Makers of hydrogen tanks lift long plastic liners into winding machines by hand hoist. It is slow, and a knocked liner is scrap. We need a floor-mounted, heavy-payload six-axis arm with its own long gripper. It takes a liner by the mandrel at both ends and sets it into winders standing all round it, over three shifts. Liner length changes from batch to batch, so the gripper must adjust itself.

We sell through integrators of winding lines. They bolt the arm to pedestals they already have, fit other tools later, and repair it on site with ordinary hand tools and a hoist. We are machine builders. Tooling for any part must pay back within one year's output, and two fitters with one hoist assemble each arm.

| Need | Target or limit |
|---|---|
| Volume | 800 a year |
| Load at the tool flange, gripper included | 500 kg |
| Reach, base axis to wrist centre | 2,826 mm |
| Turn about the base | full circle, no dead sector |
| Speed, main axes / wrist axes | at least 65 / 75°/s |
| Liner with mandrel | up to 800 N |
| Mandrel ends | 40 to 50 mm, held 1,300 to 1,700 mm apart |
| Loss of power | liner stays held |
| Mass, arm and gripper | at most 3,100 kg |
| Protection | IP65 |
| Supply | 400 V three-phase, 24 V, air at 6 bar |
| Pedestal | eight M24 on a 1,010 mm circle, 15° either side of each diagonal; two 20 mm pins on 940 mm |
| Tool face | ISO 9409-1-200-6-M12 |
| Price to the user, without cabinet | about €95,000 |

# The design

**What 500 kg asks at full stretch**

I set the shoulder 500 mm out from the base axis, the link arm at 1,300 mm and the forearm at 1,025 mm with a 55 mm drop. Reach is then 500 + 1,300 + √(1,025² + 55²) = 2,826 mm. The flange stands another 290 mm out.

The payload alone puts 4,905 N × 2.616 m = 12.8 kN·m on A2, the shoulder. With the arm's own parts I estimate 25 kN·m. A3, the elbow, sees 4,905 × 1.315 = 6.5 kN·m from the payload and about 8.0 in all.

A 12 kN·m reducer cannot carry 25 kN·m for long. A reducer of twice the rating would make the column, the motor and the price grow with it. I balance the arm instead. Coil springs giving the same pull would store about 47 kJ, or nearly 200 kg of steel at 0.25 kJ/kg. A gas-loaded cylinder does it with a 90 mm piston, a 40 mm rod and two accumulators. With the arm level, 163 bar on 5,105 mm² pulls 83 kN on a 187 mm lever, so 15.6 kN·m leaves the drive and 9.4 remains.

A burst disc opens at 350 bar. That is 179 kN, or about 310 MPa in the rod's 27 mm necks, so the rod is 42CrMo4.

**Six drives from two motors**

The price pushes me to one motor size for A1 to A3 and another for the wrist. A1 and A2 also share a reducer size, with different ratios.

- **A1:** 48 N·m × 198 × 0.85 gives 8.1 kN·m lasting and 25 peak. The payload's inertia at the flange is 500 × 3.116² = 4,900 kg·m², so the peak is there for starting and stopping.
- **A2:** the same motor through 252:1 gives 10.3 kN·m against 9.4. Its 120 N·m brake holds 30 kN·m, so the loaded arm stays up even if the cylinder loses its gas.
- **A3:** 267:1 is limited by the reducer to 9.6 kN·m, against 8.0.
- **A4 and A5:** 2.8 kN·m each. The payload at the flange asks 4,905 × 0.29 = 1.4.
- **A6:** 1.7 kN·m. A short liner hangs 880 mm off its axis and takes 0.70.

The main reducers bring their own angular-contact bearings. The link arm can therefore stand on one side only, and the forearm is hoisted on sideways. A forked link would need a second bearing and two aligned bores.

A fixed stop on A1 would cost a sector of the circle. A lug under the column drags a loose block 18° either way along a track, which lets the axis turn ±185°.

**Keeping the wrist light**

Motors on the wrist would be simpler. But three of 20 kg moved from 0.5 m behind the elbow to 1.0 m in front add 0.9 kN·m, more than half of A3's spare 1.6, and their cables would flex at every turn. I stack them at the forearm's rear and drive through three concentric shafts: a 60/47 mm tube, a 44/32 mm tube and a 28 mm core. Belts turn the two tubes, and mitre gears and more belts carry the motion on to A5 and A6. The cost is many gears and a small coupling between the axes, which the controller cancels.

An iron rear weight helps to balance the forearm. The forearm itself is cast in A356, because iron at the same 16 mm wall would weigh 2.6 times as much and count against both A3 and the mass limit. Base, column, link arm and wrist housings stay ductile iron, which is cheaper and stiffer.

**Making 800 a year**

I expect sand patterns to pay back at this volume, and permanent dies for castings this large not to. Weldments would need jigs, long welding hours and stress relief. The large castings get draft, cored rooms and mostly 3 mm of stock on the machined faces. Both wrist covers come from one pattern.

Shafts, pins and bearing housings are turned, and the fits that matter are ground. Drum covers, the connector box and brackets are laser-cut sheet. Reducers, motors, bearings, belts, mitre gears, accumulators and rail guides are bought.

**Holding a liner**

The gripper hangs on a 250 × 250 × 5 mm square tube. One jaw is fixed and the other rides on two rails. Two moving jaws would keep the liner centred but need a second cylinder and lock. The 550 mm stroke sets the jaws 1,240 to 1,790 mm apart.

In each jaw a 40 mm cylinder presses the mandrel into a 90° vee with 754 N at 6 bar. On a 45° flank, and without friction, the liner's 400 N share pushes back with at most 400 × √2 = 566 N. The pad needs 61 to 73 mm of its 80 mm stroke for 50 to 40 mm mandrels. Closed-centre valves keep the air in when power fails, but a hose cut between valve and jaw would still release the pad. Each jaw's rod therefore has a 1,400 N spring lock, which opens only while the pad moves. Without any air it holds 2.5 times those 566 N, and it backs the pad in a hard stop. It stands on the cylinder's nose, so the cylinder sits 78 mm further back between the cheeks and the liner comes no further out. A third lock of this kind clamps the sliding jaw on its rails.

The adapter to the tool flange is steel, so that its six M12 screws can take 65 kN each. By friction they hold 5.9 kN·m, against A6's peak of 4.25.

**Cables that have to turn**

The cabinet's leads plug in at the drum. The harness loops inside it for A1, then runs along the column's side, up inside the link arm and over the elbow. No motor cable passes the wrist. The tool's bus cable and air hose form a separate pack in conduit, unplugged at both ends, because that stretch wears first. Its free loop limits the sum of A4 and A6.

**Building and repairing**

The base takes its reducer and stop track, then the column, link arm and forearm are hoisted on in turn. The two tubes enter the forearm as one pack. The wrist is built on a bench, plugged onto three splines and held by twenty M10 screws. The counterbalance is pinned in place and then charged; gripper and harness follow. A wrist motor comes off after its four screws, once the rear weight behind it has been unbolted.

**Check against the brief**

- **Volume:** planned for 800 a year, with no large-run dies; payback within a year is still to be worked out from pattern quotes.
- **Load:** not shown yet. A2's spare 0.9 kN·m is under 4% of an estimated 25, and 10 °C of cold takes 0.5 off the cylinder's pull. The 25 must be worked out from weighed parts, and the cylinder's pressure or A2's ratio raised if it falls short. On these figures a full 500 kg may sit at most about 180 mm beyond the face. Gripper and liner come to about 350 kg. I estimate that the gripper's 270 kg sit 0.55 m from A5 and ask 1.5 kN·m; the liner, at most 1.15 m away, adds 0.9. That is 2.4 of 2.8.
- **Reach:** met, 2,826 mm.
- **Full circle:** 370° as drawn; to be checked again with A1's longer buffers and track.
- **Speed:** geared for 75°/s or more on the main axes and 83 or more on the wrist; to be tested. With gear losses, A2 at 80°/s with 9.4 kN·m needs 15 kW from an 8.2 kW motor, and A3 at 75°/s with 8.0 needs 12, so only for seconds.
- **Liner and mandrels:** met for weight and spacing (1,240 to 1,790 mm). A 50 mm mandrel enters the hook's mouth with only 1 mm to spare, so the pick-up is to be tested, and the mouth cut wider if it catches.
- **Loss of power:** met at rest. Each jaw's spring lock holds 1,400 N without air or current, against at most 566 N from the liner, so neither a leak nor a cut hose frees it. When the brakes stop a moving arm the liner pulls harder; that force must be worked out before release, and stronger locks fitted if it exceeds 1,400 N. To be tested with the hoses off.
- **Mass:** my budget is 2,385 + 270 = 2,655 kg, while adding up the pieces gives about 2,805. Both are under 3,100; to be weighed.
- **IP65:** to be tested. The drum has a 5 mm running gap under the column, so the connections and the reducer must seal by themselves.
- **Supply:** met; 400 V motors, 24 V controls and 6 bar air.
- **Pedestal and tool face:** met, drilled to the given patterns.
- **Three shifts and assembly:** open. Motor heating, the life of gears, belts and seals, and two fitters' hours per arm with one hoist are to be calculated.
- **Site repair:** missed for the counterbalance, since refilling it to 132 bar also takes an oil pump, and inside the wrist drives, whose hubs are pressed on. A hand pump must be supplied with the arm, and the wrist and its shafts offered as ready-built spares; integrators must be asked whether they accept that.
- **Price:** not costed; all parts must be priced before release. Shared motors and reducers, sand-cast iron and laser-cut sheet serve it.

The end buffers take only a run-in at set-up speed, and must be renewed after a crash. On A1 to A3 the stops must halt the arm from full speed with 500 kg, as ISO 10218-1 asks. Their energy and travel are still to be worked out. Longer buffers would eat into A1's ten spare degrees, so its track must grow with them.

I haven't drawn these stops in the model that follows. That need is missed, and the arm isn't released until they are in it.

design.py (build123d, millimetres) builds the pieces and their assembly, and ends with product, the parts list, where each made piece names the folder of its shop programs. Its other words: bodies: what moves as one, the first standing still; joins: how the copies of a body hold; joints: a tree, each at 0 in the pose drawn; stops: copies that meet at the end of a range; loops: pins that close a linkage; couples: gears, screws, belts and cables; followers: pushed along until they touch; order: each copy with the way it comes from, and how far; show: about six seconds of the product at work; stands: false if it is held, hung or bolted down; mounted: what a wall, door or bench holds; pushed: stays until it is moved on; carries: the load of its use; yearly: how many are made in a year; spec: the ratings, loads, sizes and flows of such a product; drives: what moves each axis; tools: tool points with their payload; harnesses: wires and cables with their ends, holds and runs, cut to length. Part 1 of 7:

FILE: design.py
"""Six-axis arm for 500 kg at 2,826 mm, with a beam gripper for tank liners.

Axes of a link: x along it, y along its hinge. The link arm and the counterbalance are on the near side, -y.
"""
import math
from bisect import bisect
from collections import namedtuple
from functools import cache
from itertools import accumulate

from build123d import *


# ---------------------------------------------------------------- Sizes
# Axes
SHOULDER_X, SHOULDER_Z, LINK_LENGTH, ELBOW_DROP, FOREARM_LENGTH, FLANGE_X = 500, 1045, 1300, 55, 1025, 290
POSE = {"A1": 0, "A2": -107, "A3": 110, "A4": -4, "A5": 71, "A6": 8}
RANGE = {"A1": (-185, 185), "A2": (-130, 20), "A3": (-100, 144), "A4": (-350, 350), "A5": (-120, 120), "A6": (-350, 350)}
SPEED = {"A1": 90, "A2": 80, "A3": 75, "A4": 90, "A5": 83, "A6": 130}

# Fits, on the diameter; threads
STOCK, LEAD_IN, EDGE, RIDGE = 3, 1, 0.5, 0.0185
PILOT_PLAY, SLIDE_PLAY, SEAL_SQUEEZE, LIP_GRIP = 0.06, 0.03, 1.4, 0.6
BEARING_GRIP, SEAT_GRIP, HUB_GRIP, SHRINK_GRIP = 0.012, 0.02, 0.04, 0.06  # m5 journals, N6 seats, pressed hubs and cups, shrunk hubs and pins
CORD, GROOVE = 3, (2.4, 4)  # O-rings are squeezed by a fifth and fill three quarters of their groove
PITCH = {3: 0.5, 4: 0.7, 5: 0.8, 6: 1, 8: 1.25, 10: 1.5, 12: 1.75, 16: 2, 20: 2.5, 24: 3}
CLEAR = {3: 3.4, 4: 4.5, 5: 5.5, 6: 6.6, 8: 9, 10: 11, 12: 13.5, 16: 17.5, 20: 22, 24: 26}
HEAD = {3: (5.5, 2.5), 4: (7, 3), 5: (8.5, 4), 6: (10, 5), 8: (13, 6), 10: (16, 8), 12: (18, 10), 16: (24, 14), 20: (30, 17)}  # ISO 4762: head, key
CLINCH = {4: (5.4, 7.9, 2), 5: (6.4, 8.7, 2), 6: (8.7, 11, 4)}  # self-clinching nuts: shank, body, height
CLAMP_HOLE = 8  # holds a casting on the machine's table
Key = namedtuple("Key", "width height length in_shaft in_hub")
SMALL_KEY, TUBE_KEY, LARGE_KEY = Key(6, 6, 20, 3.5, 2.8), Key(6, 4, 20, 2.5, 1.7), Key(10, 8, 40, 5, 3.3)  # DIN 6885
KEY = {20: SMALL_KEY, 32: LARGE_KEY, 40: TUBE_KEY, 55: TUBE_KEY}  # by shaft; every keyed hub of the wrist drives is also pressed or shrunk on
DOWEL = (10, 20)  # ISO 2338; one clocks each face of a reducer, and one the gripper's beam

# Servo motors, with IEC flanges FF215 and FF165 and a hollow shaft, keyed in the large one and splined in the small one; lasting and peak torque in N m
Motor = namedtuple("Motor", "square pilot circle screw plate length cap notch stator shaft stub bore deep torque peak")
MAIN_MOTOR = Motor(192, 180, 215, 12, 16, 330, 60, 62, 156, 50, 20, 32, 54, 48, 150)
WRIST_MOTOR = Motor(162, 130, 165, 10, 14, 235, 50, 47, 120, 35, 15, 20, 54, 22, 65)
MOTOR_SPLINE, MOTOR_PILOT, END_FLOAT = 20, (24, 10), 0.5  # teeth; the plain mouth that centres a shaft in a wrist motor, and that shaft's play endwise
SOCKET_PITCH, SET_SCREW_Z, TORQUE_PER_AMP = 44, -12, 1.65

# Cycloidal reducers. Heights run from the flange's input face to the carrier's output face; bolts are (circle, count, thread)
Reducer = namedtuple("Reducer", "flange thick case_bolts spigot sunk body top carrier height out_bolts bore ratio kg")
REDUCER = {
    "A1": Reducer(560, 60, (515, 24, 16), 470, 20, 470, 90, 400, 105, (320, 18, 20), 60, 66, 150),
    "A2": Reducer(560, 60, (515, 24, 16), 470, 20, 470, 90, 400, 105, (320, 18, 20), 60, 84, 150),
    "A3": Reducer(440, 45, (405, 32, 12), 380, 58, 380, 70, 330, 85, (264, 18, 16), 60, 89, 120),
    "A4": Reducer(310, 30, (286, 20, 10), 220, 75, 296, 42, 190, 55, (155, 12, 12), 70, 156, 38),
    "A5": Reducer(295, 22, (270, 20, 10), 248, 61, 248, 29, 204, 37, (165, 12, 12), 40, 167, 34),
    "A6": Reducer(250, 22, (228, 20, 8), 206, 30, 206, 54, 176, 62, (148, 14, 10), 40, 140, 22),
}
# Lasting torque of the reducers in N m. They bear 2.5 times that at start and stop, where the controller limits the current, and 5 times in an emergency.
# With the forearm level, 500 kg ask 8.0 kN m of A3 on the flange's face, and 9.5 kN m at 300 mm beyond it
RATING, START_FACTOR = {"A1": 12000, "A2": 12000, "A3": 9600, "A4": 2800, "A5": 2800, "A6": 1700}, 2.5
THROUGH_BOLTED, CARRIER_COUNTERBORE = ("A4", "A5"), 18  # their cases are tapped, and their carriers bolted from the input side
MODULE, PINION_TEETH, PLANET_TEETH, CRANK_D = 2.5, 18, 54, 36  # first stage of A1 to A3
PLANET_Z = {axis: (-REDUCER[axis].sunk - 28, -REDUCER[axis].sunk - 4) for axis in ("A1", "A2", "A3")}
CRANK_CIRCLE = MODULE * (PINION_TEETH + PLANET_TEETH)
PINION_FACE, PINION_NECK, HOB_RUN_OUT = 28, 38, 20
INPUT_SEAL, INPUT_SEAL_Z = (52, 68, 8), -122  # in the cover that keeps the oil of A3 out of the forearm
SPIGOT_RINGS, FACE_RING = ("A1", "A2", "A6"), {"A1": 270, "A2": 270, "A4": 120}  # O-rings where oil stands against a casting

# Base
FOOT_R, FOOT_TOP, DECK_Z, RIM_Z, PEDESTAL_Z, FACET = 545, 42, 175, 205, 480, 462
ANCHOR_CIRCLE, ANCHOR_SPREAD = 1010, 15
WINDOW_WIDTH, WINDOW_Z = 250, (46, 110)
DRUM_R, DRUM_TOP, DRUM_GAP, SHEET = 447, 607, 0.2, 3
DRUM_SCREW_Z, DRUM_SCREW_ANGLES, DRUM_SEAM = 191, (10, 50, 90, 130, 170), 10
BOX_TURN, BOX_WIDTH, BOX_FRONT, BOX_Z, BOX_WINDOW, BOX_WINDOW_Z = 25, 430, -545, (202, 445), (350, 96), 367
PANEL_HEIGHT, PANEL_Z, GASKET = 153, (135, 292), 2
PANEL_Y = BOX_FRONT - 0.8 * GASKET  # the upper panel squeezes its gasket by a fifth; the wall behind the lower one is closed
PANEL_SCREWS = {"lower": [(x, z) for x in (-192, 192) for z in (80, 130)], "upper": [(x, z) for x in (-192, -64, 64, 192) for z in (14, 136)]}
SOCKET_Y, SOCKET_Z, SOCKET_HALF, HOOD_NOSE = (-505, -445), 370, 60, 104
LEADS = {"Motor": (38, 58), "Data": (16, 34)}  # the cabinet's cables and their glands, M50 and M25
SOCKET_WINDOW, SOCKET_SCREWS = (35, 108), [(y, z) for y in (-16, 16) for z in (-65, 65)]  # housing size 24B
BOX_EARTH = (-475, 245)
HOLDER_X, HOLDER_THICK, HOOD_GLAND = -175, 10, 136
REGULATOR_X, REGULATOR_Z = -83, 400
REGULATOR_INLET = (-33, -24, 22)
# The trailing stop of A1: the column's lug drags a block along a track on the reducer's flange, up to a pad at either end
TRACK_R, TRACK_HALF, TRACK_FLOOR, TRACK_HEIGHT, TRACK_RAIL, TRACK_SEAT = (236.5, 300), 57, 17, 46, 288, 29
TRACK_LEDGE = 6  # where it overhangs the flange, its underside steps up by this
DRAG_R, DRAG_SIDE, DRAG_HEIGHT, DRAG_LEAD, TRACK_PAD = 260.5, 50, 46, 11, (44, 30, 28)

# Column
DISC_R, DISC_Z, HUB_WALL, A1_HUB_R = 455, (618, 638), 55, 224
A1_FACE = PEDESTAL_Z + REDUCER["A1"].height
# The underside is milled where it runs close: the rim 5 over the drum, the drag lug 4 over its track, the hub 7 over the reducer. As cast it clears the drag stop by 6.5
RIM_FACE, DRAG_LUG_Z, A1_PILOT = DRUM_TOP + 5, PEDESTAL_Z + REDUCER["A1"].thick + TRACK_HEIGHT + 4, 8
A1_MOTOR_Z, A1_HUB_CAST = A1_FACE + HUB_WALL, A1_FACE - A1_PILOT + STOCK / 2
LINK_FACE = -195
A2_FACE = LINK_FACE + REDUCER["A2"].height
A2_MOTOR_Y = A2_FACE + HUB_WALL
BARREL_R, BARREL_Y, BARREL_MOUTH, WELL_R = 305, (-168, 262), 190, 190
PIVOT_X, PIVOT_Z, PIVOT_FACE = -420, 870, -290
# x, z low, z high, far side, near side (both as depth toward the viewer), fullness
COLUMN_ROWS = [(-512, 690, 900, -12, 160, 3), (-490, 650, 934, -30, 190, 4), (-420, 615, 955, -50, 200, 6), (-300, 550, 965, -135, 205, 6), (-150, 520, 990, -218, 214, 6),
               (0, 520, 1075, -238, 218, 6), (150, 520, 1190, -240, 160, 6), (290, 545, 1270, -238, 138, 6), (410, 630, 1315, -236, 136, 6), (540, 770, 1320, -232, 134, 6)]
RIB_HALF = 15
# Ribs on the far side: x, z, how far out
COLUMN_RIBS = [[(-440, 940, 60), (-300, 945, 140), (-150, 972, 218), (0, 1055, 246), (150, 1170, 252), (330, 1272, 252)],
               [(-440, 800, 80), (-300, 800, 175), (-150, 822, 268), (0, 875, 292), (120, 940, 284), (225, 1010, 256)],
               [(-340, 704, 104), (-200, 704, 250), (-50, 712, 318), (100, 730, 320), (250, 764, 290), (372, 800, 250)],
               [(110, 622, 340), (290, 690, 305), (470, 768, 250)]]
GUSSET_ANGLES, BARREL_LUG_ANGLE, PIVOT_BACK, KNOCK_OUT_D = (187, 242), 60, 72, 20
LIFT_PAD_X, LIFT_PAD_Y, LIFT_PAD_Z = (-170, -20), (190, 364), DISC_Z[1] + 9  # two strips for a fork-lift pocket; they end short of the rim, where the vises grip
RDC_FACE, RDC_DEPTH, RDC_WALL, RDC_FOOT = -215, 100, 5, 4
RDC_OUTLINE = [(-490, 645, 14), (-296, 660, 14), (-296, 722, 14), (-385, 760, 60), (-504, 788, 14), (-522, 690, 14)]
RDC_SCREWS = [(-507, 692), (-309, 691), (-491, 771)]
BOARD_AT, BOARD_SIZE, BOARD_THICK, BOARD_LIFT = (-434, 703), (110, 84), 1.6, 8
BOARD_HOLES = [(x, y) for x in (-50, 50) for y in (-37, 37)]
RDC_ENTRY, RDC_ENTRY_D, TRUNK_WINDOW = (-343, 690), 36, (-240, 700)

# Link arm; z points to the rear
LINK_PARTING, LINK_WALL, LINK_FLANGE_R, DOME_Y = 250, 20, 300, -272
ELBOW_FACE = -150
CUP_FACE = ELBOW_FACE - REDUCER["A3"].height
CUP_R, CUP_FLOOR, HEAD_R = 165, -272, 198
LINK_ROWS = [(-150, -274, 298, 206, 460, 8), (30, -270, 292, 206, 463, 7), (190, -244, 250, 206, 464, 5), (330, -218, 205, 208, 463, 4.5), (450, -208, 182, 212, 462, 4),
             (620, -200, 164, 218, 460, 3.6), (800, -196, 160, 224, 456, 3.6), (1040, -196, 178, 228, 448, 4), (1240, -198, 197, 229, 440, 5),
             (LINK_LENGTH + HEAD_R, -HEAD_R, HEAD_R, 229, 436, 6)]
LINK_RIB_X, LINK_RIB_Y, LINK_RIB_Z = (285, 385), -198, (-85, 40)  # two short ribs leave the flange on the inner face
LINK_BOSS_AT, LINK_BOSS_Y = (965, 25), -212  # a spare fixing point on the inner face, closed by a screw
PIN_X, PIN_Z, LUG_R, LUG_Y, SLOT_Y = -30, 190, 94, -468, (-303, -387)
# Buffered stops: radius, y, the link arm's lug (angle from x toward z), half its width, the y of its tip
Stop = namedtuple("Stop", "radius y lug half tip")
STOP = {"A2": Stop(336, -162, 228, 30, -152), "A3": Stop(258, -186, 197, 30, -158)}
# Each buffer stands OVERRUN degrees beyond the controller's limit. It takes a run-in at set-up speed; in a crash it bottoms on its steel core and is renewed
OVERRUN, BUFFER_D, BUFFER_HEIGHT = 2, 60, 30
# A stop lug's section and that of its tie to the wall, outward from the buffer's middle and behind its face
LUG_SECTION = {"A2": [(-30, 0), (30, 0, 5), (30, 30, 12), (-44, 76)], "A3": [(-31, 0), (31, 0, 5), (31, 14, 5), (15, 26), (4, 96, 12), (-44, 100)]}
LUG_TIE = {"A2": [(-46, 4), (0, 4), (-30, 60), (-70, 72)], "A3": [(-66, 4), (0, 4), (-30, 88), (-90, 96)]}
BUFFER_SIZE = {"Buffer": (BUFFER_D, BUFFER_HEIGHT, 10, 12), "Wrist buffer": (40, 15, 8, 8)}  # diameter, height, stud, its length

# Forearm
ARM_REAR, ARM_NOSE, ARM_WALL, ARM_SIDE, HUB_R, BULKHEAD = -370, 625, 16, 130, 222, (-258, -230)
MOTOR_PITCH = 168
FOREARM_ROWS = [(ARM_REAR - STOCK, -308, 198, -112, 112, 8), (-200, -298, 190, -115, 115, 7), (0, -272, 176, -120, 120, 4.5), (200, -232, 130, -126, 126, 3),
                (380, -196, 88, -132, 132, 2.2), (500, -187, 77, -132, 132, 2), (610, -186, 76, -131, 131, 2)]
NOSE_FLANGE, CAP_D, CAP_BORE = 22, 104, 66
CAPS = [(290, -ELBOW_DROP), *((-304, way * MOTOR_PITCH / 2 - ELBOW_DROP) for way in (1, -1))]  # the rear two open on the belts and their rollers
LOAD_PAD_X, LOAD_PAD_Z, LOAD_PAD_PITCH = -225, 205, 80
# The angle on the load pad, where the dress pack plugs into the arm's own bus cable and hose: its back; its height, foot, width and thickness
INTERFACE_X, INTERFACE_SIZE = -252, (85, 48, 108, 4)
BULKHEADS, BULKHEAD_THREAD, BULKHEAD_LENGTH = {"Air": (22, -18), "Bus": (52, 18)}, (20, 1.5), 18  # below the angle's top, and toward the far side
BULKHEAD_ELBOW = (0, 24, -18)  # the mouth of the air bulkhead's elbow
SLIDE_BUSH = (34, 45, 60)  # bore at its waist and at its mouths, length
WEIGHT_X, WEIGHT_Y, WEIGHT_Z = (-845, -676), (-70, 178), (-335, 130)
WEIGHT_SCREWS = [(x, z) for x in (-335, -285) for z in (135, -245)]

# Wrist drives, all
BELT_PITCH, BELT_WIDTH, BELT_BACK, CORD_LINE = 8, 20, 2.2, 0.69  # HTD 8M
GROOVE_R, GROOVE_DEPTH, GROOVE_FLARE, GROOVE_EDGE = 2.7, 3.6, 6, 1  # ISO 13050 H8M: bottom radius, depth, flank angle, tip radius
PULLEY_WIDTH, PULLEY_RIM = 24, 3
SMALL_TEETH, LARGE_TEETH = 28, 36
BELT_X = {"A4": -295, "A5": -340}
# A roller on an eccentric post tightens each belt. Its screw stands so far along and across the belt; turned back, it leaves a motor belt 2.5 mm slack to fit it
TENSION_SCREW, TENSION_THROW, POST_D, POST_JOURNAL, POST_TIP = {"motor": (MOTOR_PITCH / 2, 44), "fork": (110, 53)}, 5, 32, 21, 14
# In the forearm each post stands on a milled boss, and turns on the shoulder of its screw (ISO 7379: shoulder, its length, thread, its length, head, its height, key).
# The belt's 770 N tip it with 16 N m and turn it with 4 N m; the screw's 10 kN hold 45 and 18 N m
SHOULDER_SCREW, POST_PILOT, POST_FOOT, POST_BOSS = (10, 20, 8, 13, 16, 7, 5), 5, 44, 34
REAR_WALL, HOUSING_FACE, HOUSING_D, HOUSING_FLANGE, HOUSING_BOLTS = 24, BULKHEAD[0] + 2, 92, (124, 8), (112, 4, 6)
GEAR_SEAL, SLEEVE_SEAL, CORE_SEAL = (25, 40, 7), (45, 62, 8), (20, 30, 7)  # on the countershafts, and on the wrist shafts of A5 and A6
SLEEVE_BEARING_Z, SLEEVE_SEAL_Z = 26, 46  # in the A4 reducer
SHAFT_D, SHAFT_STOCK = {"A4": 55, "A5": 40}, {"A4": (60, 47), "A5": (44, 32), "A6": (28, 0)}  # the tubes' rear journals; the long shafts' outside and bore
SPLINE, SPLINE_MODULE, SPLINE_LENGTH, SPLINE_RUN_OUT, SPLINE_PLAY = {"A4": 56, "A5": 32, "A6": 17}, 1, 30, 12, 0.02  # teeth; greased, their flanks bear 20 MPa at most
APEX_X = {"A5": -268, "A6": -244}  # in the fork, from the wrist centre
MITRE_MODULE, MITRE_TEETH, MITRE_FACE, MITRE_BACK, MITRE_FRONT, MITRE_BACKLASH = 5, 16, 15, 58, 34, 0.08
HOLLOW_BORE, SHIM = 40, 0.5  # a shim behind each gear is picked for the mounting distance that is marked on it
CARTRIDGE_D, CARTRIDGE_FLANGE, CARTRIDGE_Z, CARTRIDGE_BOLTS = 90, 116, (138, 150), (103, 4, 6, 0)  # the screws stand clear of the belts
TRUNNION_D, TRUNNION_BOLTS, SIDE_PULLEY_Z = 140, (114, 8, 10), 170
POST_HEIGHT = {"A4": 11, "A5": 6, "fork": SIDE_PULLEY_Z + PULLEY_RIM - CARTRIDGE_Z[0]}
POST_X = {axis: x + 2 - POST_HEIGHT[axis] for axis, x in BELT_X.items()}
# Bore, inner ring's outside, outside, width
BEARING = {"6003": (17, 22.8, 35, 10), "6004": (20, 28.4, 42, 12), "6005": (25, 32, 47, 12), "6007": (35, 44, 62, 14),
           "6008": (40, 49, 68, 15), "6911": (55, 63, 80, 13), "6828": (140, 152, 175, 18), "SL045012": (60, 74, 95, 46), "22312": (60, 78, 130, 46), "3205": (25, 34, 52, 20.6)}
CIRCLIP = {62: (65, 2), 68: (71, 2.5), 80: (83.5, 2.5), 95: (98.5, 3)}  # DIN 472, by bore: groove, thickness
NEEDLE, RACEWAY = (20, 26, 16), 19.995  # HK2016 between the two wrist shafts, clear of every pressed hub; its raceway is h5, case-hardened to 60 HRC and ground

# Wrist housings and flange
FORK_ROOT = ARM_NOSE + REDUCER["A4"].height - FOREARM_LENGTH
FORK_GAP, FORK_SIDE, FORK_RIM, ROOT_R = 105, 165, 16, 146
CHEEK_R, A5_SEAT = 148, -FORK_GAP - 2
CHEEK = [(CHEEK_R, -173, CHEEK_R - 2), (CHEEK_R, 173, CHEEK_R - 2), (-346, 96, 62), (-346, -96, 62)]
COVER_FLANGE, COVER_DEPTH = 12, 44
SWING_Y, SWING_R, SWING_NOSE, NOSE_R = (-74, 95), 114, 200, REDUCER["A6"].flange / 2  # the body slides in 5.5 clear of the cored far cheek
BRIDGE_SIZE, BRIDGE_SPAN, BRIDGE_SCREWS = (96, 26, 18), 75, [(0, -7), (0, 7)]  # carries the gauge of A4 or A6 across the joint
FLANGE_D, FLANGE_PILOT, FLANGE_RECESS, FLANGE_BOLTS, FLANGE_DOWEL = 250, 125, 8, (200, 6, 12), 12  # ISO 9409-1-200-6-M12

# Counterbalance; lengths run from its rear pivot. With the link arm upright it stands at 132 bar, and 0.5 l of the accumulators' 6.8 l are oil in reserve.
# The arm level adds 1.11 l: 163 bar at rest, so 83 kN on a lever of 187 mm take 15.6 kN m off A2.
# A fast move to the end of A2 gives 209 bar, or 242 bar at 55 C: 60 and 69% of the burst disc's pressure. Each such stroke pulses the pull by 45 kN at most.
# The burst disc's pressure pulls 179 kN: 310 MPa in the rod's necks, 290 MPa in the pivot pin, 195 MPa in the tube
OIL_BAR = 350
BALANCE_Y, EYE_R, EYE_WIDTH, EYE_FLAT = -345, 92, 90, 82
BORE_D, ROD_D, TUBE_Z, TUBE_R, PORT_Z, PORT_FLAT = 90, 40, (140, 545), (54, 61), 498, 56  # bore and rod
# Weld grooves, drawn unfilled. Tube to base: a V of 60 degrees, fused through onto the spigot; 2,650 mm2 pulse by 17 MPa, where such a seam endures 41.
# Base to eye: a bevel of 45 degrees round the neck; 3,500 mm2 pulse by 13 MPa, where its root endures 21
WELD_ROOT, WELD_BEVEL, NECK_R, NECK_BEVEL = 1.5, 4, 40, 18
TUBE_SOCKET, SPIGOT_LENGTH = (BORE_D + 1, 20), 8  # turned to size: it takes the base's spigot, and lets the grinding wheel run out
ROD_Z, ROD_THREAD, PISTON_LENGTH, PISTON_SKIRT, ROD_EYE_R, ROD_EYE_WIDTH = (-549, -97), (30, 2), 40, 14, 66, 66  # from the rod's pin
GLAND_BOLTS, GLAND_THICK = (106, 12, 8), 16
BLOCK_SIZE, PORT_THREAD = (46, 56), (27, 2)
ACCUMULATOR = {"upper": (158, 94, 290), "lower": (142, 78, 285)}  # off the axis, radius, length
GAUGE_OFFSET, PIN_HEAD_Y, PIN_BOLTS = 112, -458, (88, 4, 6)
PIN_D, PIN_TIP, PIN_HEAD_D, GUIDE_WIDTH = 70, 50, 108, 10
PIVOT_SHOULDER, EYE_SEAL = 72, (80, 100, 10)  # the seal runs on the pivot pin's collar, with its lip outward so that spent grease can leave
FOLDS, FOLD_PITCH, FOLD_R, FOLD_WALL, BAND_WIDTH = 10, 6, (24, 53), 1, 7

# Gripper; x leaves the flange, y runs along the beam, z points forward
ADAPTER_D, ADAPTER_THICK, ADAPTER_BOLTS, PAD_THICK = 296, 50, (272, 8, 12), 20
BEAM_SIDE, BEAM_WALL, BEAM_LENGTH, END_PLATE, END_WINDOW, END_THICK = 250, 5, 2890, 260, 140, 5
BEAM_TOP = ADAPTER_THICK + PAD_THICK
BEAM_X, BEAM_UNDER = BEAM_TOP + BEAM_SIDE / 2, BEAM_TOP + BEAM_SIDE
RAIL_Y = (-1420, 960)  # their seats end within the long mill's travel
RAIL_Z, RAIL_SIZE, RAIL_PITCH, RUNNER_SIZE = 92, (22, 23), 60, (36, 48, 84)  # ISO 12090-1, size 25
STRIP_SIZE, STRIP_STOCK, STRIP_SHOULDER = (15, 36), 20, 3.5
RAIL_X = BEAM_UNDER + STRIP_SIZE[0]
SLED_X, SLED_THICK, SLED_LENGTH, SLED_Z, RUNNER_Y = RAIL_X + RUNNER_SIZE[0], 15, 210, (-190, 125), 62
JAW_Y, JAW_GAP, JAW_THICK, JAW_AXIS, JAW_STROKE = (100, 1340), 56, 8, 448, 80
# The pad presses a mandrel of 40 to 50 mm into the hook's 90 degree vee. To leave, it must push the pad back 12 mm against the rod lock, which takes at least 1,400 N a jaw, even without air; endwise the liner lies between the jaws
JAW_OUTLINE = [(388, -85, 8), (432, -85, 8), (470, 20, 20), (520, 30, 8), (578, 112, 16), (494, 535, 20), (482, 590, 10), (432, 590, 14), (414, 556, 6), (421, 541, 3), (JAW_AXIS, 568, 8),
               (475, 541, 10), (475, 470, 10), (396, 455, 20), (358, 562, 10), (324, 540, 12), (410, 245, 10), (388, 218, 8)]
JAW_BLOCK_SCREWS, JAW_RAM_Z, MOUNT_THICK = [(410, z) for z in (-46, 0, 46, 92)], (192, 317), 25
JAW_RAM_SCREWS = [(JAW_AXIS + x, JAW_RAM_Z[0] - MOUNT_THICK / 2) for x in (-9, 9)]
SHIFT_X, SHIFT_Z, SHIFT_Y, SHIFT_STROKE = 340, -160, (285, 940), 550
RAM_BOSS, ROD_LOCK, FOOT_SHIM = (35, 4), 78, 2
RAM_BORE, RAM_SIDE, RAM_ROD, RAM_PITCH, RAM_HOLES = 40, 56, 16, 1.25, 38  # ISO 21287 in the jaws, ISO 15552 for the shift; the rod ends in M12 x 1.25
CAMERA_X, CAMERA_Y, CAMERA_Z, LATTICE = (180, 310), (-955, -555), -335, 4
VALVE_X, VALVE_Y, VALVE_Z, VALVE_WINDOW = (-120, 90), (-100, 370), -260, (110, 330)
RELIEF_AT = (-96, 210, -385)  # the foot of the clamp that takes the tool cable's pull

# Cable clips: ring bore, the height of the ring over its seat, the stud's thread
CLIP_SIZE = {"Loop clip": (48, 40, 8), "Coil clip": (73, 50, 8), "Branch clip": (31, 37, 8), "Motor clip": (25, 39, 8), "Trunk clip": (39, 38, 8), "Tall clip": (39, 112, 8),
             "Hose clip": (28, 38, 8), "Relief clip": (28, 36, 8), "Beam clip": (12, 24, 4), "Jaw clip": (12, 24, 4), "Lead clip": (6, 24, 4)}
# Each post's hexagon foot is tightened on a flat seat, which on a casting is spot-faced. 15 kN in an M8 keep the foot down to 40 N m; 50 N on the tall clip give 5.6 N m
CLIP_FOOT, CLIP_SEAT = {4: 10, 8: 19}, 28


# ---------------------------------------------------------------- Planes and patterns
def up(z, x=0, y=0):
    return Plane((x, y, z), (1, 0, 0), (0, 0, 1))


def down(z, x=0, y=0):
    return Plane((x, y, z), (1, 0, 0), (0, 0, -1))


def near(y, x=0, z=0):
    return Plane((x, y, z), (1, 0, 0), (0, -1, 0))


def far(y, x=0, z=0):
    return Plane((x, y, z), (1, 0, 0), (0, 1, 0))


def ahead(x, y=0, z=0):
    return Plane((x, y, z), (0, 1, 0), (1, 0, 0))


def behind(x, y=0, z=0):
    return Plane((x, y, z), (0, -1, 0), (-1, 0, 0))


def radial(radius, angle, z):
    """Faces outward from the z axis."""
    return Plane((*polar(radius, angle), z), (0, 0, 1), (*polar(1, angle), 0))


def polar(radius, angle):
    return radius * math.cos(math.radians(angle)), radius * math.sin(math.radians(angle))


def ring(circle, count, _thread=None, start=None):
    """A bolt circle; it straddles x unless a start is given."""
    return [polar(circle / 2, (180 / count if start is None else start) + k * 360 / count) for k in range(count)]


def flipped(points):
    """The same points, seen from the other side."""
    return [(u, -v, *rest) for u, v, *rest in points]


def oblong(u0, u1, v0, v1, radius=0):
    return [(u0, v0, radius), (u1, v0, radius), (u1, v1, radius), (u0, v1, radius)]


def moved(corners, u, v):
    return [(a + u, b + v, *rest) for a, b, *rest in corners]


def turned(corners, angle):
    c, s = polar(1, angle)
    return [(a * c - b * s, a * s + b * c, *rest) for a, b, *rest in corners]


CENTRE = [(0, 0)]

# ---------------------------------------------------------------- Places of the links
WORLD = Location()
LINK = Location((SHOULDER_X, 0, SHOULDER_Z), (0, POSE["A2"], 0))
ARM = LINK * Location((LINK_LENGTH, 0, 0), (0, POSE["A3"], 0))
FORK = ARM * Location((FOREARM_LENGTH, 0, -ELBOW_DROP), (POSE["A4"], 0, 0))
SWING = FORK * Rot(0, POSE["A5"], 0)
TOOL = SWING * Location((FLANGE_X, 0, 0), (POSE["A6"], 0, 0))
BOX = Rot(0, 0, BOX_TURN)
PIN_SPAN = (LINK * Pos(PIN_X, BALANCE_Y, PIN_Z)).position - Vector(PIVOT_X, BALANCE_Y, PIVOT_Z)
CYLINDER = Plane((PIVOT_X, BALANCE_Y, PIVOT_Z), (0, 1, 0), PIN_SPAN).location  # z along it, x along its pins
ROD = CYLINDER * Pos(0, 0, PIN_SPAN.length)


# ---------------------------------------------------------------- Sketches and features
def outline(corners, inset=0):
    """A face through corners (u, v), (u, v, radius) or (u, v, -chamfer), drawn smaller all round by inset."""
    points = [Vector(c[0], c[1]) for c in corners]
    sense = math.copysign(1, sum(a.cross(b).Z for a, b in zip(points, points[1:] + points[:1])))
    bends = []
    for k, corner in enumerate(corners):
        come, go = (points[k] - points[k - 1]).normalized(), (points[(k + 1) % len(points)] - points[k]).normalized()
        turn = math.atan2(come.cross(go).Z, come.dot(go))
        inward = Vector(-(come + go).Y, (come + go).X).normalized() * sense
        tip, convex = points[k] + inward * (inset / math.cos(turn / 2)), math.copysign(1, turn * sense)
        if len(corner) > 2 and corner[2] < 0:
            bends += [(p, p, p) for p in (tip + come * corner[2], tip - go * corner[2])]
            continue
        radius = max(corner[2] - inset * convex, 1) if len(corner) > 2 and corner[2] else 0
        leg = radius * abs(math.tan(turn / 2))
        bends.append((tip - come * leg, tip + inward * (convex * radius * (1 / math.cos(turn / 2) - 1)), tip + go * leg))
    with BuildLine(mode=Mode.PRIVATE) as rim:
        for k, (start, middle, end) in enumerate(bends):
            if (start - bends[k - 1][2]).length > 1e-4:
                Line(bends[k - 1][2], start)
            if (end - start).length > 1e-4:
                ThreePointArc(start, middle, end)
    return Face(rim.wire())


def prism(corners, on, depth, mode=Mode.ADD):
    """Extrudes an outline from a plane, along its normal."""
    return extrude(on * outline(corners), depth, on.z_dir, mode=mode)


def drafted(corners, on, levels, mode=Mode.ADD):
    """Lofts an outline through levels (height, inset): a cast wall with its draft and its rounded edge."""
    return add(Solid.make_loft([on.offset(height) * outline(corners, inset).outer_wire() for height, inset in levels], ruled=True), mode=mode)


def spin(profile, on=Plane.XY, mode=Mode.ADD):
    """Revolves corners (radius, height) or (radius, height, fillet) about a plane's normal."""
    return revolve(Plane(on.origin, on.x_dir, -on.y_dir) * outline(profile), Axis(on.origin, on.z_dir), mode=mode)


def sleeve(bore, outside, z0, z1, on=Plane.XY, mode=Mode.ADD):
    return spin(oblong(bore / 2, outside / 2, z0, z1), on, mode)


def chamfered(profile, size=EDGE):
    """A turned profile with a lead-in on every square outside corner."""
    points, out = [Vector(*p) for p in profile], []
    sense = sum(a.cross(b).Z for a, b in zip(points, points[1:] + points[:1]))
    for k, p in enumerate(points):
        come, go = p - points[k - 1], points[(k + 1) % len(points)] - p
        square = p.X > 0 and come.cross(go).Z * sense > 0 and abs(come.dot(go)) < 1e-6 and min(come.length, go.length) > 2.5 * size
        out += [p - come.normalized() * size, p + go.normalized() * size] if square else [p]
    return [(p.X, p.Y) for p in out]


def stepped(start, *steps, bore=0):
    """The profile of a shaft from its steps (diameter, where it ends)."""
    heights = [start, *(end for _, end in steps)]
    return [(bore / 2, start), *((d / 2, z) for k, (d, _) in enumerate(steps) for z in heights[k:k + 2]), (bore / 2, heights[-1])]


def folded(path, thick):
    """The section of a sheet with square bends of inside radius one thickness. The path is its outside, and turns left."""
    points, inner = [Vector(*p) for p in path], []
    for k, p in enumerate(points):
        ways = [(b - a).normalized() for a, b in zip(points, points[1:])][max(k - 1, 0):k + 1]
        q = p + sum((Vector(-w.Y, w.X) for w in ways), Vector()) * thick
        inner.append((q.X, q.Y, thick * (len(ways) - 1)))
    return [(*p, 2 * q[2]) for p, q in zip(path, inner)] + inner[::-1]


# A machined feature. Its plane faces the tool: at the floor of a seat, bore or flat, at the mouth of a hole.
Cut = namedtuple("Cut", "kind name on points d depth cored pitch", defaults=(0, 0))


def seat(name, on, d, depth, cored=0, points=CENTRE):
    """A round face or clearance; cored is the hole that is there before."""
    return Cut("seat", name, on, points, d, depth, cored)


def bore(name, on, d, depth, cored=0, points=CENTRE):
    """An H7 bore with a lead-in."""
    return Cut("bore", name, on, points, d, depth, cored)


def flat(name, on, corners, depth):
    return Cut("flat", name, on, corners, 0, depth)


def drilled(name, on, d, depth, points=CENTRE):
    return Cut("drill", name, on, points, d, depth)


def reamed(name, on, d, depth, points=CENTRE):
    return Cut("ream", name, on, points, d, depth)


def tapped(name, on, d, depth, points=CENTRE, pitch=0):
    return Cut("tap", name, on, points, d, depth, 0, pitch or PITCH[d])


def dowel_hole(name, on, bolts, depth=DOWEL[1] / 2 + 1, way=1):
    """On a bolt circle, between two of its screws."""
    return reamed(f"{name} dowel", on, DOWEL[0], depth, [(way * bolts[0] / 2, 0)])


def clip_groove(name, on, d):
    """For a circlip in a bore of d; the plane is the flank that the bearing touches."""
    return Cut("groove", name, on, CENTRE, CIRCLIP[d][0], CIRCLIP[d][1] + 0.15)


def keyseat(name, d, z):
    """On the +x side of a shaft along z."""
    key = KEY[d]
    return Cut("keyseat", name, ahead(d / 2 - key.in_shaft, 0, z), [(0, way * (key.length - key.width) / 2) for way in (-1, 1)], key.width, key.in_shaft + 1)


def tap_drill(cut):
    """Diameter and depth of the hole under a thread."""
    return round(cut.d - cut.pitch + 0.001, 1) - 0.1 * (cut.pitch == 1.75), cut.depth + 2 * cut.pitch


def machine(cuts):
    """Takes the machined features out of the piece that is being built."""
    for cut in cuts:
        r, depth = cut.d / 2, cut.depth
        if cut.kind == "flat":
            prism(cut.points, cut.on, depth + 1, Mode.SUBTRACT)
            continue
        if cut.kind == "keyseat":
            prism(oblong(-r, r, cut.points[0][1] - r, cut.points[1][1] + r, r), cut.on, depth, Mode.SUBTRACT)
            continue
        core, drill_depth = tap_drill(cut)
        with BuildPart(mode=Mode.PRIVATE) as tool:
            spin({"seat": oblong(0, r, 0, depth), "deep bore": oblong(0, r, 0, depth), "groove": oblong(0, r, 0, depth),
                  "bore": [(0, 0), (r, 0), (r, depth - LEAD_IN), (r + LEAD_IN + 0.5, depth + 0.5), (0, depth + 0.5)],
                  "drill": oblong(0, r, -depth, 0), "blind": [(0, 0), (r, 0), (r, -depth), (r / 10, -depth - 0.55 * r), (0, -depth - 0.55 * r)],
                  "back face": oblong(cut.cored / 2, r, -depth, 0), "ring face": oblong(cut.cored / 2, r, 0, depth), "inner face": oblong(0, r, -depth, 0), "boss face": oblong(0, r, -depth, 0),
                  "ream": [(0, 0), (r, 0), (r, -depth), (r - 0.15, -depth), (r - 0.15, -depth - 2), (0, -depth - 2)],
                  "tap": [(0, 0), (r, 0), (r, -depth), (core / 2, -depth), (core / 2, -drill_depth), (0, -drill_depth)]}[cut.kind])
        add([cut.on * Pos(*point) * tool.part for point in cut.points], mode=Mode.SUBTRACT)


def keyway(d, z0, z1):
    """In a hub's bore, on its +x side."""
    key = KEY[d]
    prism(oblong(0, d / 2 + key.in_hub, -key.width / 2, key.width / 2), up(z0), z1 - z0, Mode.SUBTRACT)


def ring_groove(d, z):
    """Floor diameter and flanks of an O-ring's groove in a spigot for a bore of d."""
    return d - 2 * GROOVE[0], z - GROOVE[1] / 2, z + GROOVE[1] / 2


def grooved(floor, z0, z1):
    sleeve(floor, floor + 20, z0, z1, mode=Mode.SUBTRACT)


def involute(module, teeth, radius, backlash):
    """Half the angle that a 20 degree tooth takes at a radius."""
    pitch, base = module * teeth / 2, module * teeth / 2 * math.cos(math.radians(20))
    roll = [math.tan(a) - a for a in (math.acos(base / pitch), math.acos(min(base / radius, 1)))]
    return math.degrees((math.pi * module / 2 - backlash) / (2 * pitch) + roll[0] - roll[1])


def spur_face(teeth, backlash=0.1):
    """A spur gear's section, with a tooth on +x."""
    pitch = MODULE * teeth / 2
    root, tip = pitch - 1.25 * MODULE, pitch + MODULE
    foot = max(root, pitch * math.cos(math.radians(20)))
    flank = [(r, involute(MODULE, teeth, r, backlash)) for r in (foot + (tip - foot) * f for f in (0, 0.1, 0.3, 0.6, 1))]
    with BuildLine(mode=Mode.PRIVATE) as rim:
        for at in (k * 360 / teeth for k in range(teeth)):
            for way in (-1, 1):
                Spline(*(polar(r, at + way * half) for r, half in flank))
                if foot > root:
                    Line(polar(root, at + way * flank[0][1]), polar(foot, at + way * flank[0][1]))
            ThreePointArc(*(polar(tip, at + way * flank[-1][1]) for way in (-1, 0, 1)))
            ThreePointArc(polar(root, at + flank[0][1]), polar(root, at + 180 / teeth), polar(root, at + 360 / teeth - flank[0][1]))
    return Face(rim.wire())


def spline_flanks(teeth, inner):
    """Three points on each flank of an involute spline, in order round it; an inner one is broached into a bore of the pitch diameter."""
    radii = [SPLINE_MODULE * (teeth / 2 + h) for h in ((-0.25, 0.5, 1.25) if inner else (-0.5, 0.25, 1))]
    flank = [(r, involute(SPLINE_MODULE, teeth, r, -SPLINE_PLAY if inner else SPLINE_PLAY)) for r in radii]
    return [[(r, k * 360 / teeth + way * half) for r, half in flank[::-way]] for k in range(teeth) for way in (-1, 1)]


def spline_root(teeth):
    return SPLINE_MODULE * (teeth - 2.5)


def spline_tip(teeth):
    return SPLINE_MODULE * (teeth + 2)


def spline_run_out(teeth, end, way):
    """The groove behind a spline that runs this way from the shaft's end."""
    return spline_root(teeth) - 0.1, *sorted((end + way * SPLINE_LENGTH, end + way * (SPLINE_LENGTH + SPLINE_RUN_OUT)))


def splined_end(teeth, end, way):
    flanks, root = spline_flanks(teeth, False), spline_root(teeth) / 2
    lean = involute(SPLINE_MODULE, teeth, root, 0) - involute(SPLINE_MODULE, teeth, flanks[0][0][0], 0)
    gaps = []
    for fall, rise in zip(flanks[1::2], flanks[2::2] + flanks[:1]):
        with BuildLine(mode=Mode.PRIVATE) as gap:
            for flank in (fall, rise):
                ThreePointArc(*(polar(*p) for p in flank))
            Polyline(polar(*fall[2]), polar(root, fall[2][1] + lean), polar(root, rise[0][1] - lean), polar(*rise[0]))
            Polyline(polar(*rise[2]), polar(rise[2][0] + 1, rise[2][1]), polar(fall[0][0] + 1, fall[0][1]), polar(*fall[0]))
        gaps.append(up(end) * Face(gap.wire()))
    grooved(*spline_run_out(teeth, end, way))
    extrude(gaps, SPLINE_LENGTH, (0, 0, way), mode=Mode.SUBTRACT)


def splined_bore(teeth, z0, z1):
    flanks = spline_flanks(teeth, True)
    with BuildLine(mode=Mode.PRIVATE) as rim:
        for k, flank in enumerate(flanks):
            Line(polar(*flanks[k - 1][2]), polar(*flank[0]))
            ThreePointArc(*(polar(*p) for p in flank))
    extrude(up(z0) * Face(rim.wire()), z1 - z0, (0, 0, 1), mode=Mode.SUBTRACT)


# ---------------------------------------------------------------- Sculpted bodies
def slice_wire(x, y0, y1, z0, z1, power, mid, slope):
    """The outline across x: y0 to y1 wide at height mid, z0 to z1 high. Power 2 is an ellipse, 6 nearly square. Both halves lean in by the draft."""
    y, half, edges = (y0 + y1) / 2, (y1 - y0) / 2, []
    for high in (z1 - mid, z0 - mid):
        lean = min(slope * abs(high), 0.6 * half)
        turns = [k * math.pi / 400 for k in range(401)]
        rise = [abs(math.sin(t)) ** (2 / power) if 0 < k < 400 else 0 for k, t in enumerate(turns)]
        fine = [(x, y + (half - lean * r) * math.copysign(abs(math.cos(t)) ** (2 / power), math.cos(t)), mid + high * r) for t, r in zip(turns, rise)]
        run = [0, *accumulate(math.dist(a, b) for a, b in zip(fine, fine[1:]))]
        spots = [(bisect(run, s := run[-1] * k / 20) - 1, s) for k in range(1, 20)]
        points = [fine[0], *([a + (b - a) * (s - run[i]) / (run[i + 1] - run[i]) for a, b in zip(fine[i], fine[i + 1])] for i, s in spots), fine[-1]]
        ways = [Vector(0, -lean, way * high).normalized() * (run[-1] / 20) for way in (1, -1)]
        edges.append(Edge.make_spline([Vector(*p) for p in points], ways, parameters=list(range(21)), scale=False))
    return Wire(edges)


def even(rows, count=24):
    """Rows at even steps, on curves that pass through the given ones and never overshoot them."""
    steps = [b[0] - a[0] for a, b in zip(rows, rows[1:])]
    steps = [math.hypot(h, max(abs(v - u) for u, v in zip(a[1:5], b[1:5]))) for h, a, b in zip(steps, rows, rows[1:])]
    rates = [[(v - u) / h for u, v in zip(a, b)] for a, b, h in zip(rows, rows[1:], steps)]
    slopes = [rates[0], *([2 * p * q / (p + q) if p * q > 0 else 0 for p, q in zip(a, b)] for a, b in zip(rates, rates[1:])), rates[-1]]
    out = []
    for i in range(count):
        s, k = i * sum(steps) / (count - 1), 0
        while k < len(steps) - 1 and s > steps[k]:
            s, k = s - steps[k], k + 1
        t, h = s / steps[k], steps[k]
        out.append([(1 + 2 * t) * (1 - t) ** 2 * a + t * (1 - t) ** 2 * h * p + t * t * (3 - 2 * t) * b + t * t * (t - 1) * h * q
                    for a, b, p, q in zip(rows[k], rows[k + 1], slopes[k], slopes[k + 1])])
    return out


def sculpted(rows, wall=0, parting=0, barrel=0, draft=1.5):
    """A smooth body along x that is drawn from its parting toward both sides. With wall, the room inside it. Barrel closes its end round a hinge of that radius."""
    if wall:
        near_rows = [(rows[max(k - 1, 0)], rows[min(k + 1, len(rows) - 1)]) for k in range(len(rows))]
        rows = [(r[0], *(r[i] + (wall if i % 2 else -wall) * math.hypot(1, (b[i] - a[i]) / (b[0] - a[0])) for i in range(1, 5)), r[5]) for r, (a, b) in zip(rows, near_rows)]
    if barrel:
        x, y0, y1, z0, z1, power = rows[-1]
        rows = rows[:-1] + [(x - barrel * (1 - math.sqrt(1 - f * f)), y0 * f, y1 * f, z0, parting + (z1 - parting) * (1 - 1.3 * (1 - f) ** 4), power)
                            for f in (1, 0.99, 0.97, 0.93, 0.87, 0.8, 0.7, 0.6, 0.5)]
    return Solid.make_loft([Plane.XZ * slice_wire(*row, parting, math.tan(math.radians(draft))) for row in even(rows)])


# ---------------------------------------------------------------- Small fittings on the castings
PLUG_THREAD, PORT_PLUG_THREAD, GAUGE_THREAD = (18, 1.5), (12, 1.5), (12, 1)
PLUG_SIZE = {"Oil plug": (*PLUG_THREAD, 23, 4, 8), "Reducer plug": (*PORT_PLUG_THREAD, 17, 3, 6)}  # DIN 908: thread, pitch, collar, its height, key
# Oil plugs, earth studs, zeroing gauges and cable clips: where each stands, in its link's own axes. The forearm is dry; its plug lets leaked oil out
PLUGS = {"base": [radial(288, 90, 441)], "column": [up(A1_MOTOR_Z, 0, 116)], "link": [near(DOME_Y + 1, 20, -125)], "forearm": [far(ARM_SIDE, 555, -ELBOW_DROP)],
         "fork": [up(ROOT_R - 4, -292)], "swing": [behind(-SWING_R + 2)]}
# With the link arm upright, A2 drains at its lowest point, and is filled and vented at the top until oil stands at the link arm's plug, 20 above the axis
REDUCER_PORTS = {axis: [tapped("oil plug", radial(REDUCER[axis].flange / 2 - EDGE, angle, 15), PORT_PLUG_THREAD[0], 15, pitch=PORT_PLUG_THREAD[1]) for angle in angles]
                 for axis, angles in (("A2", (180, 15)), ("A3", (135, 315)))}
REDUCER_PLUGS = {link: [Plane(face.location * cut.on.location) for cut in REDUCER_PORTS[axis]] for link, axis, face in (("forearm", "A3", near(ELBOW_FACE)), ("link", "A2", far(LINK_FACE)))}
EARTHS = {"base": [up(DECK_Z - 2, *polar(385, -105))], "column": [up(A1_MOTOR_Z, -118)], "link": [near(CUP_FLOOR + 10, LINK_LENGTH)], "forearm": [far(ARM_SIDE, -122)]}
# Mastering: a probe pushes each gauge's pin 1 mm onto the next link, where it drops into a notch at these angles
MASTERING = {"A1": 0, "A2": -90, "A3": 90, "A4": 0, "A5": 0, "A6": 0}
GAUGE_REACH = {"Short gauge": 20, "Long gauge": 68, "Swing gauge": 86}
GAUGE_LIFT = {"Short gauge": 0, "Long gauge": 4, "Swing gauge": 0}  # more thread, so that the hexagon stands clear of the column's drafted disc
A1_GAUGE, A2_GAUGE_Y, A3_GAUGE_Y, A5_GAUGE = polar(230, -52), -150, -189, (133, 126)
BRIDGES = {"fork": [up(REDUCER["A4"].flange / 2 + 3, -318).rotated((0, 0, 180))], "swing": [far(NOSE_R + 3, SWING_NOSE - 9)]}
BRIDGE_GAUGE = up(BRIDGE_SIZE[2], BRIDGE_SPAN)
CAST_GAUGES = {
    "Short gauge": {"column": [up(SHOULDER_Z + REDUCER["A2"].flange / 2 + 1 + GAUGE_REACH["Short gauge"], SHOULDER_X, A2_GAUGE_Y)]},
    "Long gauge": {"column": [up(PEDESTAL_Z + REDUCER["A1"].top + 1 + GAUGE_REACH["Long gauge"], *A1_GAUGE)],
                   "link": [Plane(near(A3_GAUGE_Y, LINK_LENGTH).location * radial(REDUCER["A3"].flange / 2 + 1 + GAUGE_REACH["Long gauge"], STOP["A3"].lug, 0).location)]},
    "Swing gauge": {"swing": [far(A5_SEAT + REDUCER["A5"].thick + 1 + GAUGE_REACH["Swing gauge"], *polar(*A5_GAUGE))]},
}
GAUGES = {**CAST_GAUGES, "Short gauge": CAST_GAUGES["Short gauge"] | {link: [Plane(on.location * BRIDGE_GAUGE.location)] for link, (on,) in BRIDGES.items()}}
# The notches of A1 to A5 are in the dowelled reducer cases, that of A6 in the tool flange's rim
NOTCHES = {axis: Cut("blind", "mastering notch", on, CENTRE, 5, 1) for axis, on in {
    "A1": up(REDUCER["A1"].top, *A1_GAUGE),
    "A2": radial(REDUCER["A2"].flange / 2, -90 - MASTERING["A2"], A2_GAUGE_Y - LINK_FACE),
    "A3": radial(REDUCER["A3"].flange / 2, STOP["A3"].lug + MASTERING["A3"], ELBOW_FACE - A3_GAUGE_Y),
    "A4": radial(REDUCER["A4"].flange / 2, 90, FOREARM_LENGTH + BRIDGES["fork"][0].origin.X - BRIDGE_SPAN - ARM_NOSE),
    "A5": up(REDUCER["A5"].thick, *polar(A5_GAUGE[0], -A5_GAUGE[1])),
    "A6": radial(FLANGE_D / 2, 0, BRIDGES["swing"][0].origin.X + BRIDGE_SPAN - FLANGE_X)}.items()}
LOOP_R, ELBOW_CLIP_TILT = 365, 40
ON_DECK = Location((LOOP_R, 0, DECK_Z - 2), (0, 0, -90))
CLIPS = {
    "Loop clip": {"base": [Plane(Rot(0, 0, -130) * ON_DECK)], "forearm": [far(ARM_SIDE + 1, 430, -ELBOW_DROP)]},
    "Coil clip": {"base": [Plane(Rot(0, 0, 175) * ON_DECK)], "column": [Plane(Rot(0, 0, 145) * Location((LOOP_R, 0, DISC_Z[0] - 2), (180, 0, 90)))]},
    "Branch clip": {"forearm": [far(ARM_SIDE, -200, 60)]},
    "Motor clip": {"column": [far(235, 120, 1050)]},
    "Trunk clip": {"column": [up(DISC_Z[1] - 2, x, -426) for x in (-70, 100)], "link": [near(DOME_Y + 2, -20, -45)],
                   "forearm": [Plane(Rot(0, ELBOW_CLIP_TILT, 0) * Location((0, 20, HUB_R - 2), (0, 0, 90)))]},
    "Tall clip": {"link": [near(CUP_FLOOR + 10, LINK_LENGTH - 60, -10).rotated((0, 30, 0))]},
    "Hose clip": {"forearm": [far(ARM_SIDE, 170, -95).rotated((0, 90, 0)), up(HUB_R - 4, 0, 44)]},
    **{kind: {"flange": [Plane((BEAM_X, y, -BEAM_SIDE / 2), (0, 1, 0), (0, 0, -1)) for y in places]} for kind, places in (("Beam clip", [1300]), ("Lead clip", [-420, 560]))},
}
RELIEF_CLIP = {"flange": [Plane(RELIEF_AT, (0, 0, -1), (1, 0, 0))]}


def gauge_hole(on, reach, lift):
    if reach == GAUGE_REACH["Short gauge"]:  # its thread runs right through the wall
        return [tapped("gauge cartridge", on, GAUGE_THREAD[0], reach - 2, pitch=GAUGE_THREAD[1])]
    return [tapped("gauge cartridge", on.offset(lift), GAUGE_THREAD[0], 12 + lift, pitch=GAUGE_THREAD[1]), drilled("gauge pin", on.offset(lift), 9, reach + lift)]


def fittings(link):
    return [*(cut for on in PLUGS.get(link, []) for cut in (seat("oil plug face", on, 28, 8), tapped("oil plug", on, PLUG_THREAD[0], 20, pitch=PLUG_THREAD[1]),
                                                            drilled("oil way", on, 10, {"base": 120, "column": HUB_WALL, "fork": 75, "swing": 65}.get(link, 40)))),
            *(cut for kind, table in CAST_GAUGES.items() for on in table.get(link, []) for cut in gauge_hole(on.offset(1), GAUGE_REACH[kind], GAUGE_LIFT[kind])),
            *(cut for on in BRIDGES.get(link, []) for cut in (seat("gauge bridge face", on, 48, STOCK + 1), tapped("gauge bridge", on, 6, 12, BRIDGE_SCREWS))),
            *(cut for on in EARTHS.get(link, []) for cut in (seat("earth stud face", on, 20, 4), tapped("earth stud", on, 6, 12))),
            *(seat("cable clip face", on, CLIP_SEAT, 2 * STOCK) for table in CLIPS.values() for on in table.get(link, []) if link != "flange"),
            *(tapped("cable clip", on, CLIP_SIZE[kind][2], 14) for kind, table in CLIPS.items() for on in table.get(link, []))]

def stop_faces(axis):
    """The faces that carry the two buffers of A2 (on the column) or A3 (on the forearm)."""
    stop, centre = STOP[axis], Vector(SHOULDER_X, 0, SHOULDER_Z) * (axis == "A2")
    ends = sorted(stop.lug + (-end if axis == "A2" else end) for end in RANGE[axis])
    frames = [Pos(centre) * Rot(0, -angle - way * OVERRUN, 0) for angle, way in zip(ends, (-1, 1))]
    return [Plane(frame * face(way * (stop.half + BUFFER_HEIGHT), stop.radius, stop.y).location) for frame, face, way in zip(frames, (up, down), (-1, 1))]


def lug_frames(axis):
    """For each buffer, a plane at the parting whose x points away from the axis, and the sense in which its y runs behind the buffer."""
    frames = [(Plane((face.origin.X, 0, face.origin.Z), face.x_dir, (0, -1, 0)), face) for face in stop_faces(axis)]
    return [(on, -on.y_dir.dot(face.z_dir)) for on, face in frames]


def stop_lugs(axis, reach):
    """Casts a lug behind each buffer, tied into the wall as far as reach; the drive's peak torque, 89 kN at A2 and 93 kN at A3, bends it with under 100 MPa."""
    for on, back in lug_frames(axis):
        drafted([(u, v * back, *radius) for u, v, *radius in LUG_SECTION[axis]], on, [(0, 0.02 * STOP[axis].y), (BUFFER_D / 2 - STOP[axis].y, 0.01 * BUFFER_D)])
        drafted([(u, v * back) for u, v in LUG_TIE[axis]], on, [(0, -0.024 * reach), (reach, 0)])


# ---------------------------------------------------------------- Base frame
ANCHORS = [polar(ANCHOR_CIRCLE / 2, 45 + 90 * k + way * ANCHOR_SPREAD) for k in range(4) for way in (-1, 1)]
DRUM_SCREWS = [radial(DRUM_R, DRUM_SEAM + half + angle, DRUM_SCREW_Z) for half in (0, 180) for angle in DRUM_SCREW_ANGLES]
BASE_CLAMPS = [drilled("clamping holes", up(DECK_Z), CLAMP_HOLE, 30, ring(780, 6, start=0))]
BASE_CUTS = [
    seat("foot", down(0), 2 * FOOT_R + 10, STOCK + 1, cored=840),
    drilled("anchor holes", down(0), CLEAR[24], FOOT_TOP + 2, ANCHORS),
    reamed("locating pin holes", down(0), 20, 22, ring(940, 2, start=0)),
    seat("reducer face", up(PEDESTAL_Z), 580, STOCK + 1, cored=455),
    bore("reducer pilot", up(PEDESTAL_Z - 22), REDUCER["A1"].spigot, 22, cored=455),
    tapped("reducer screws", up(PEDESTAL_Z), 16, 34, ring(*REDUCER["A1"].case_bolts)),
    dowel_hole("reducer", up(PEDESTAL_Z), REDUCER["A1"].case_bolts),
    *(tapped("drum screw", on, 6, 12) for on in DRUM_SCREWS),
    *fittings("base"),
]


@cache
def base_outside():
    top = PEDESTAL_Z + STOCK
    with BuildPart() as casting:
        spin([(0, -STOCK), (FOOT_R, -STOCK), (FOOT_R - 1, 34, 10), (468, DECK_Z, 12), (DRUM_R, DECK_Z), (DRUM_R - 0.6, RIM_Z, -2), (427, RIM_Z, -2), (425, DECK_Z, 24),
              (293, DECK_Z, 45), (286, top), (231, top), (230, 456), (174, 452, -5), (171, 412, -8), (0, 412)])
        for k in range(4):  # a flat over each pair of anchors
            prism([(FACET, FOOT_TOP, 3), (FOOT_R + 20, FOOT_TOP), (FOOT_R + 20, RIM_Z), (FACET - 6, RIM_Z)], Plane(Rot(0, 0, 45 + 90 * k) * near(320).location), 640, Mode.SUBTRACT)
    return casting.part


@cache
def base_hollow():
    with BuildPart() as core:
        spin([(0, -60), (425, -60), (425, 30, -4), (518, 34, -6), (450, 152, -8), (268, 152, -36), (262, 424, -10), (200, 424, -8), (195, 390, -14), (0, 390)])
        prism(turned(oblong(26 - FACET, FACET - 26, 26 - FACET, FACET - 26, 60), 45), up(-70), 600, Mode.INTERSECT)
        for k in range(4):  # fork slots
            prism(oblong(-WINDOW_WIDTH / 2, WINDOW_WIDTH / 2, *WINDOW_Z, 18), Plane(Rot(0, 0, 90 * k) * near(-380).location), 200)
    return core.part


def make_base_frame():
    with BuildPart() as base:
        add(base_outside())
        add(base_hollow(), mode=Mode.SUBTRACT)
        machine(BASE_CLAMPS + BASE_CUTS)
    return base.part


# The track lies about +x, on z = 0. Four of the reducer's screws hold it, and it stands over the heads of four more
DRAG_TRAVEL = RANGE["A1"][1] + OVERRUN + DRAG_LEAD - 180
TRACK_SCREWS, TRACK_HEADS = ([ring(*REDUCER["A1"].case_bolts)[k] for k in places] for places in ((2, 3, -4, -3), (0, 1, -2, -1)))
TRACK_CUTS = [flat("underside", down(0), oblong(120, 310, -260, 260), STOCK), drilled("screw holes", down(0), CLEAR[16], TRACK_HEIGHT + 1, TRACK_SCREWS),
              drilled("holes for the heads", down(0), 26, TRACK_FLOOR + 1, TRACK_HEADS),
              seat("counterbores", up(TRACK_SEAT), 26, TRACK_HEIGHT - TRACK_SEAT, cored=CLEAR[16], points=TRACK_SCREWS)]
TRACK_PADS = [Rot(0, 0, way * DRAG_TRAVEL) * Pos(DRAG_R - 1.5, way * (DRAG_SIDE + TRACK_PAD[1]) / 2, TRACK_FLOOR) for way in (-1, 1)]


def cut_off_beyond(angle, offset, levels):
    """Takes away all that lies further round than a radius at this angle to either side, and so much beyond it."""
    for way in (-1, 1):
        drafted(turned(oblong(-400, 400, way * offset, way * 400), way * angle), Plane.XY, levels, Mode.SUBTRACT)


@cache
def track_outside():
    top, flange = TRACK_HEIGHT, REDUCER["A1"].flange / 2
    with BuildPart() as channel:
        spin([(200, TRACK_FLOOR), (TRACK_RAIL, TRACK_FLOOR), (TRACK_RAIL + 1, top + 1), (200, top + 1)])
        cut_off_beyond(DRAG_TRAVEL, DRAG_SIDE / 2 + TRACK_PAD[1], [(TRACK_FLOOR, 0), (top + 2, 0.6)])
    with BuildPart() as casting:
        spin([(TRACK_R[0] + 0.3, -STOCK), (flange, -STOCK), (flange + 1, TRACK_LEDGE), (TRACK_R[1], TRACK_LEDGE), (TRACK_R[1] - 1, top), (TRACK_R[0] + 1, top), (TRACK_R[0], TRACK_LEDGE)])
        cut_off_beyond(TRACK_HALF, 0, [(-STOCK, -0.3), (TRACK_LEDGE, 0), (top, -1)])
        add(channel.part, mode=Mode.SUBTRACT)
    return casting.part


def make_stop_track():
    with BuildPart() as track:
        add(track_outside())
        machine(TRACK_CUTS)
    return track.part


def make_drag_stop():
    with BuildPart() as stop:
        Box(DRAG_SIDE, DRAG_SIDE, DRAG_HEIGHT, align=(Align.CENTER, Align.CENTER, Align.MIN))
    return stop.part


@cache
def make_track_pad():
    with BuildPart() as pad:
        Box(*TRACK_PAD, align=(Align.CENTER, Align.CENTER, Align.MIN))
    return pad.part


# ---------------------------------------------------------------- Rotating column
def shoulder(face, y):
    return face(y, SHOULDER_X, SHOULDER_Z)


def motor_seat(name, on, motor, through):
    """An O-ring lies in the corner of the recess, under the motor's pilot."""
    return [bore(f"{name} motor pilot", on.offset(-4 - GROOVE[0]), motor.pilot, 4 + GROOVE[0], cored=56), seat(f"{name} pinion way", on.offset(-through), 70, through, cored=56),
            tapped(f"{name} motor screws", on, motor.screw, 24, ring(motor.circle, 4))]


COLUMN_CLAMPS = [drilled("clamping holes", down(DISC_Z[0] - 4), CLAMP_HOLE, 34, [polar(432, way * angle) for angle in (48, 130) for way in (-1, 1)])]
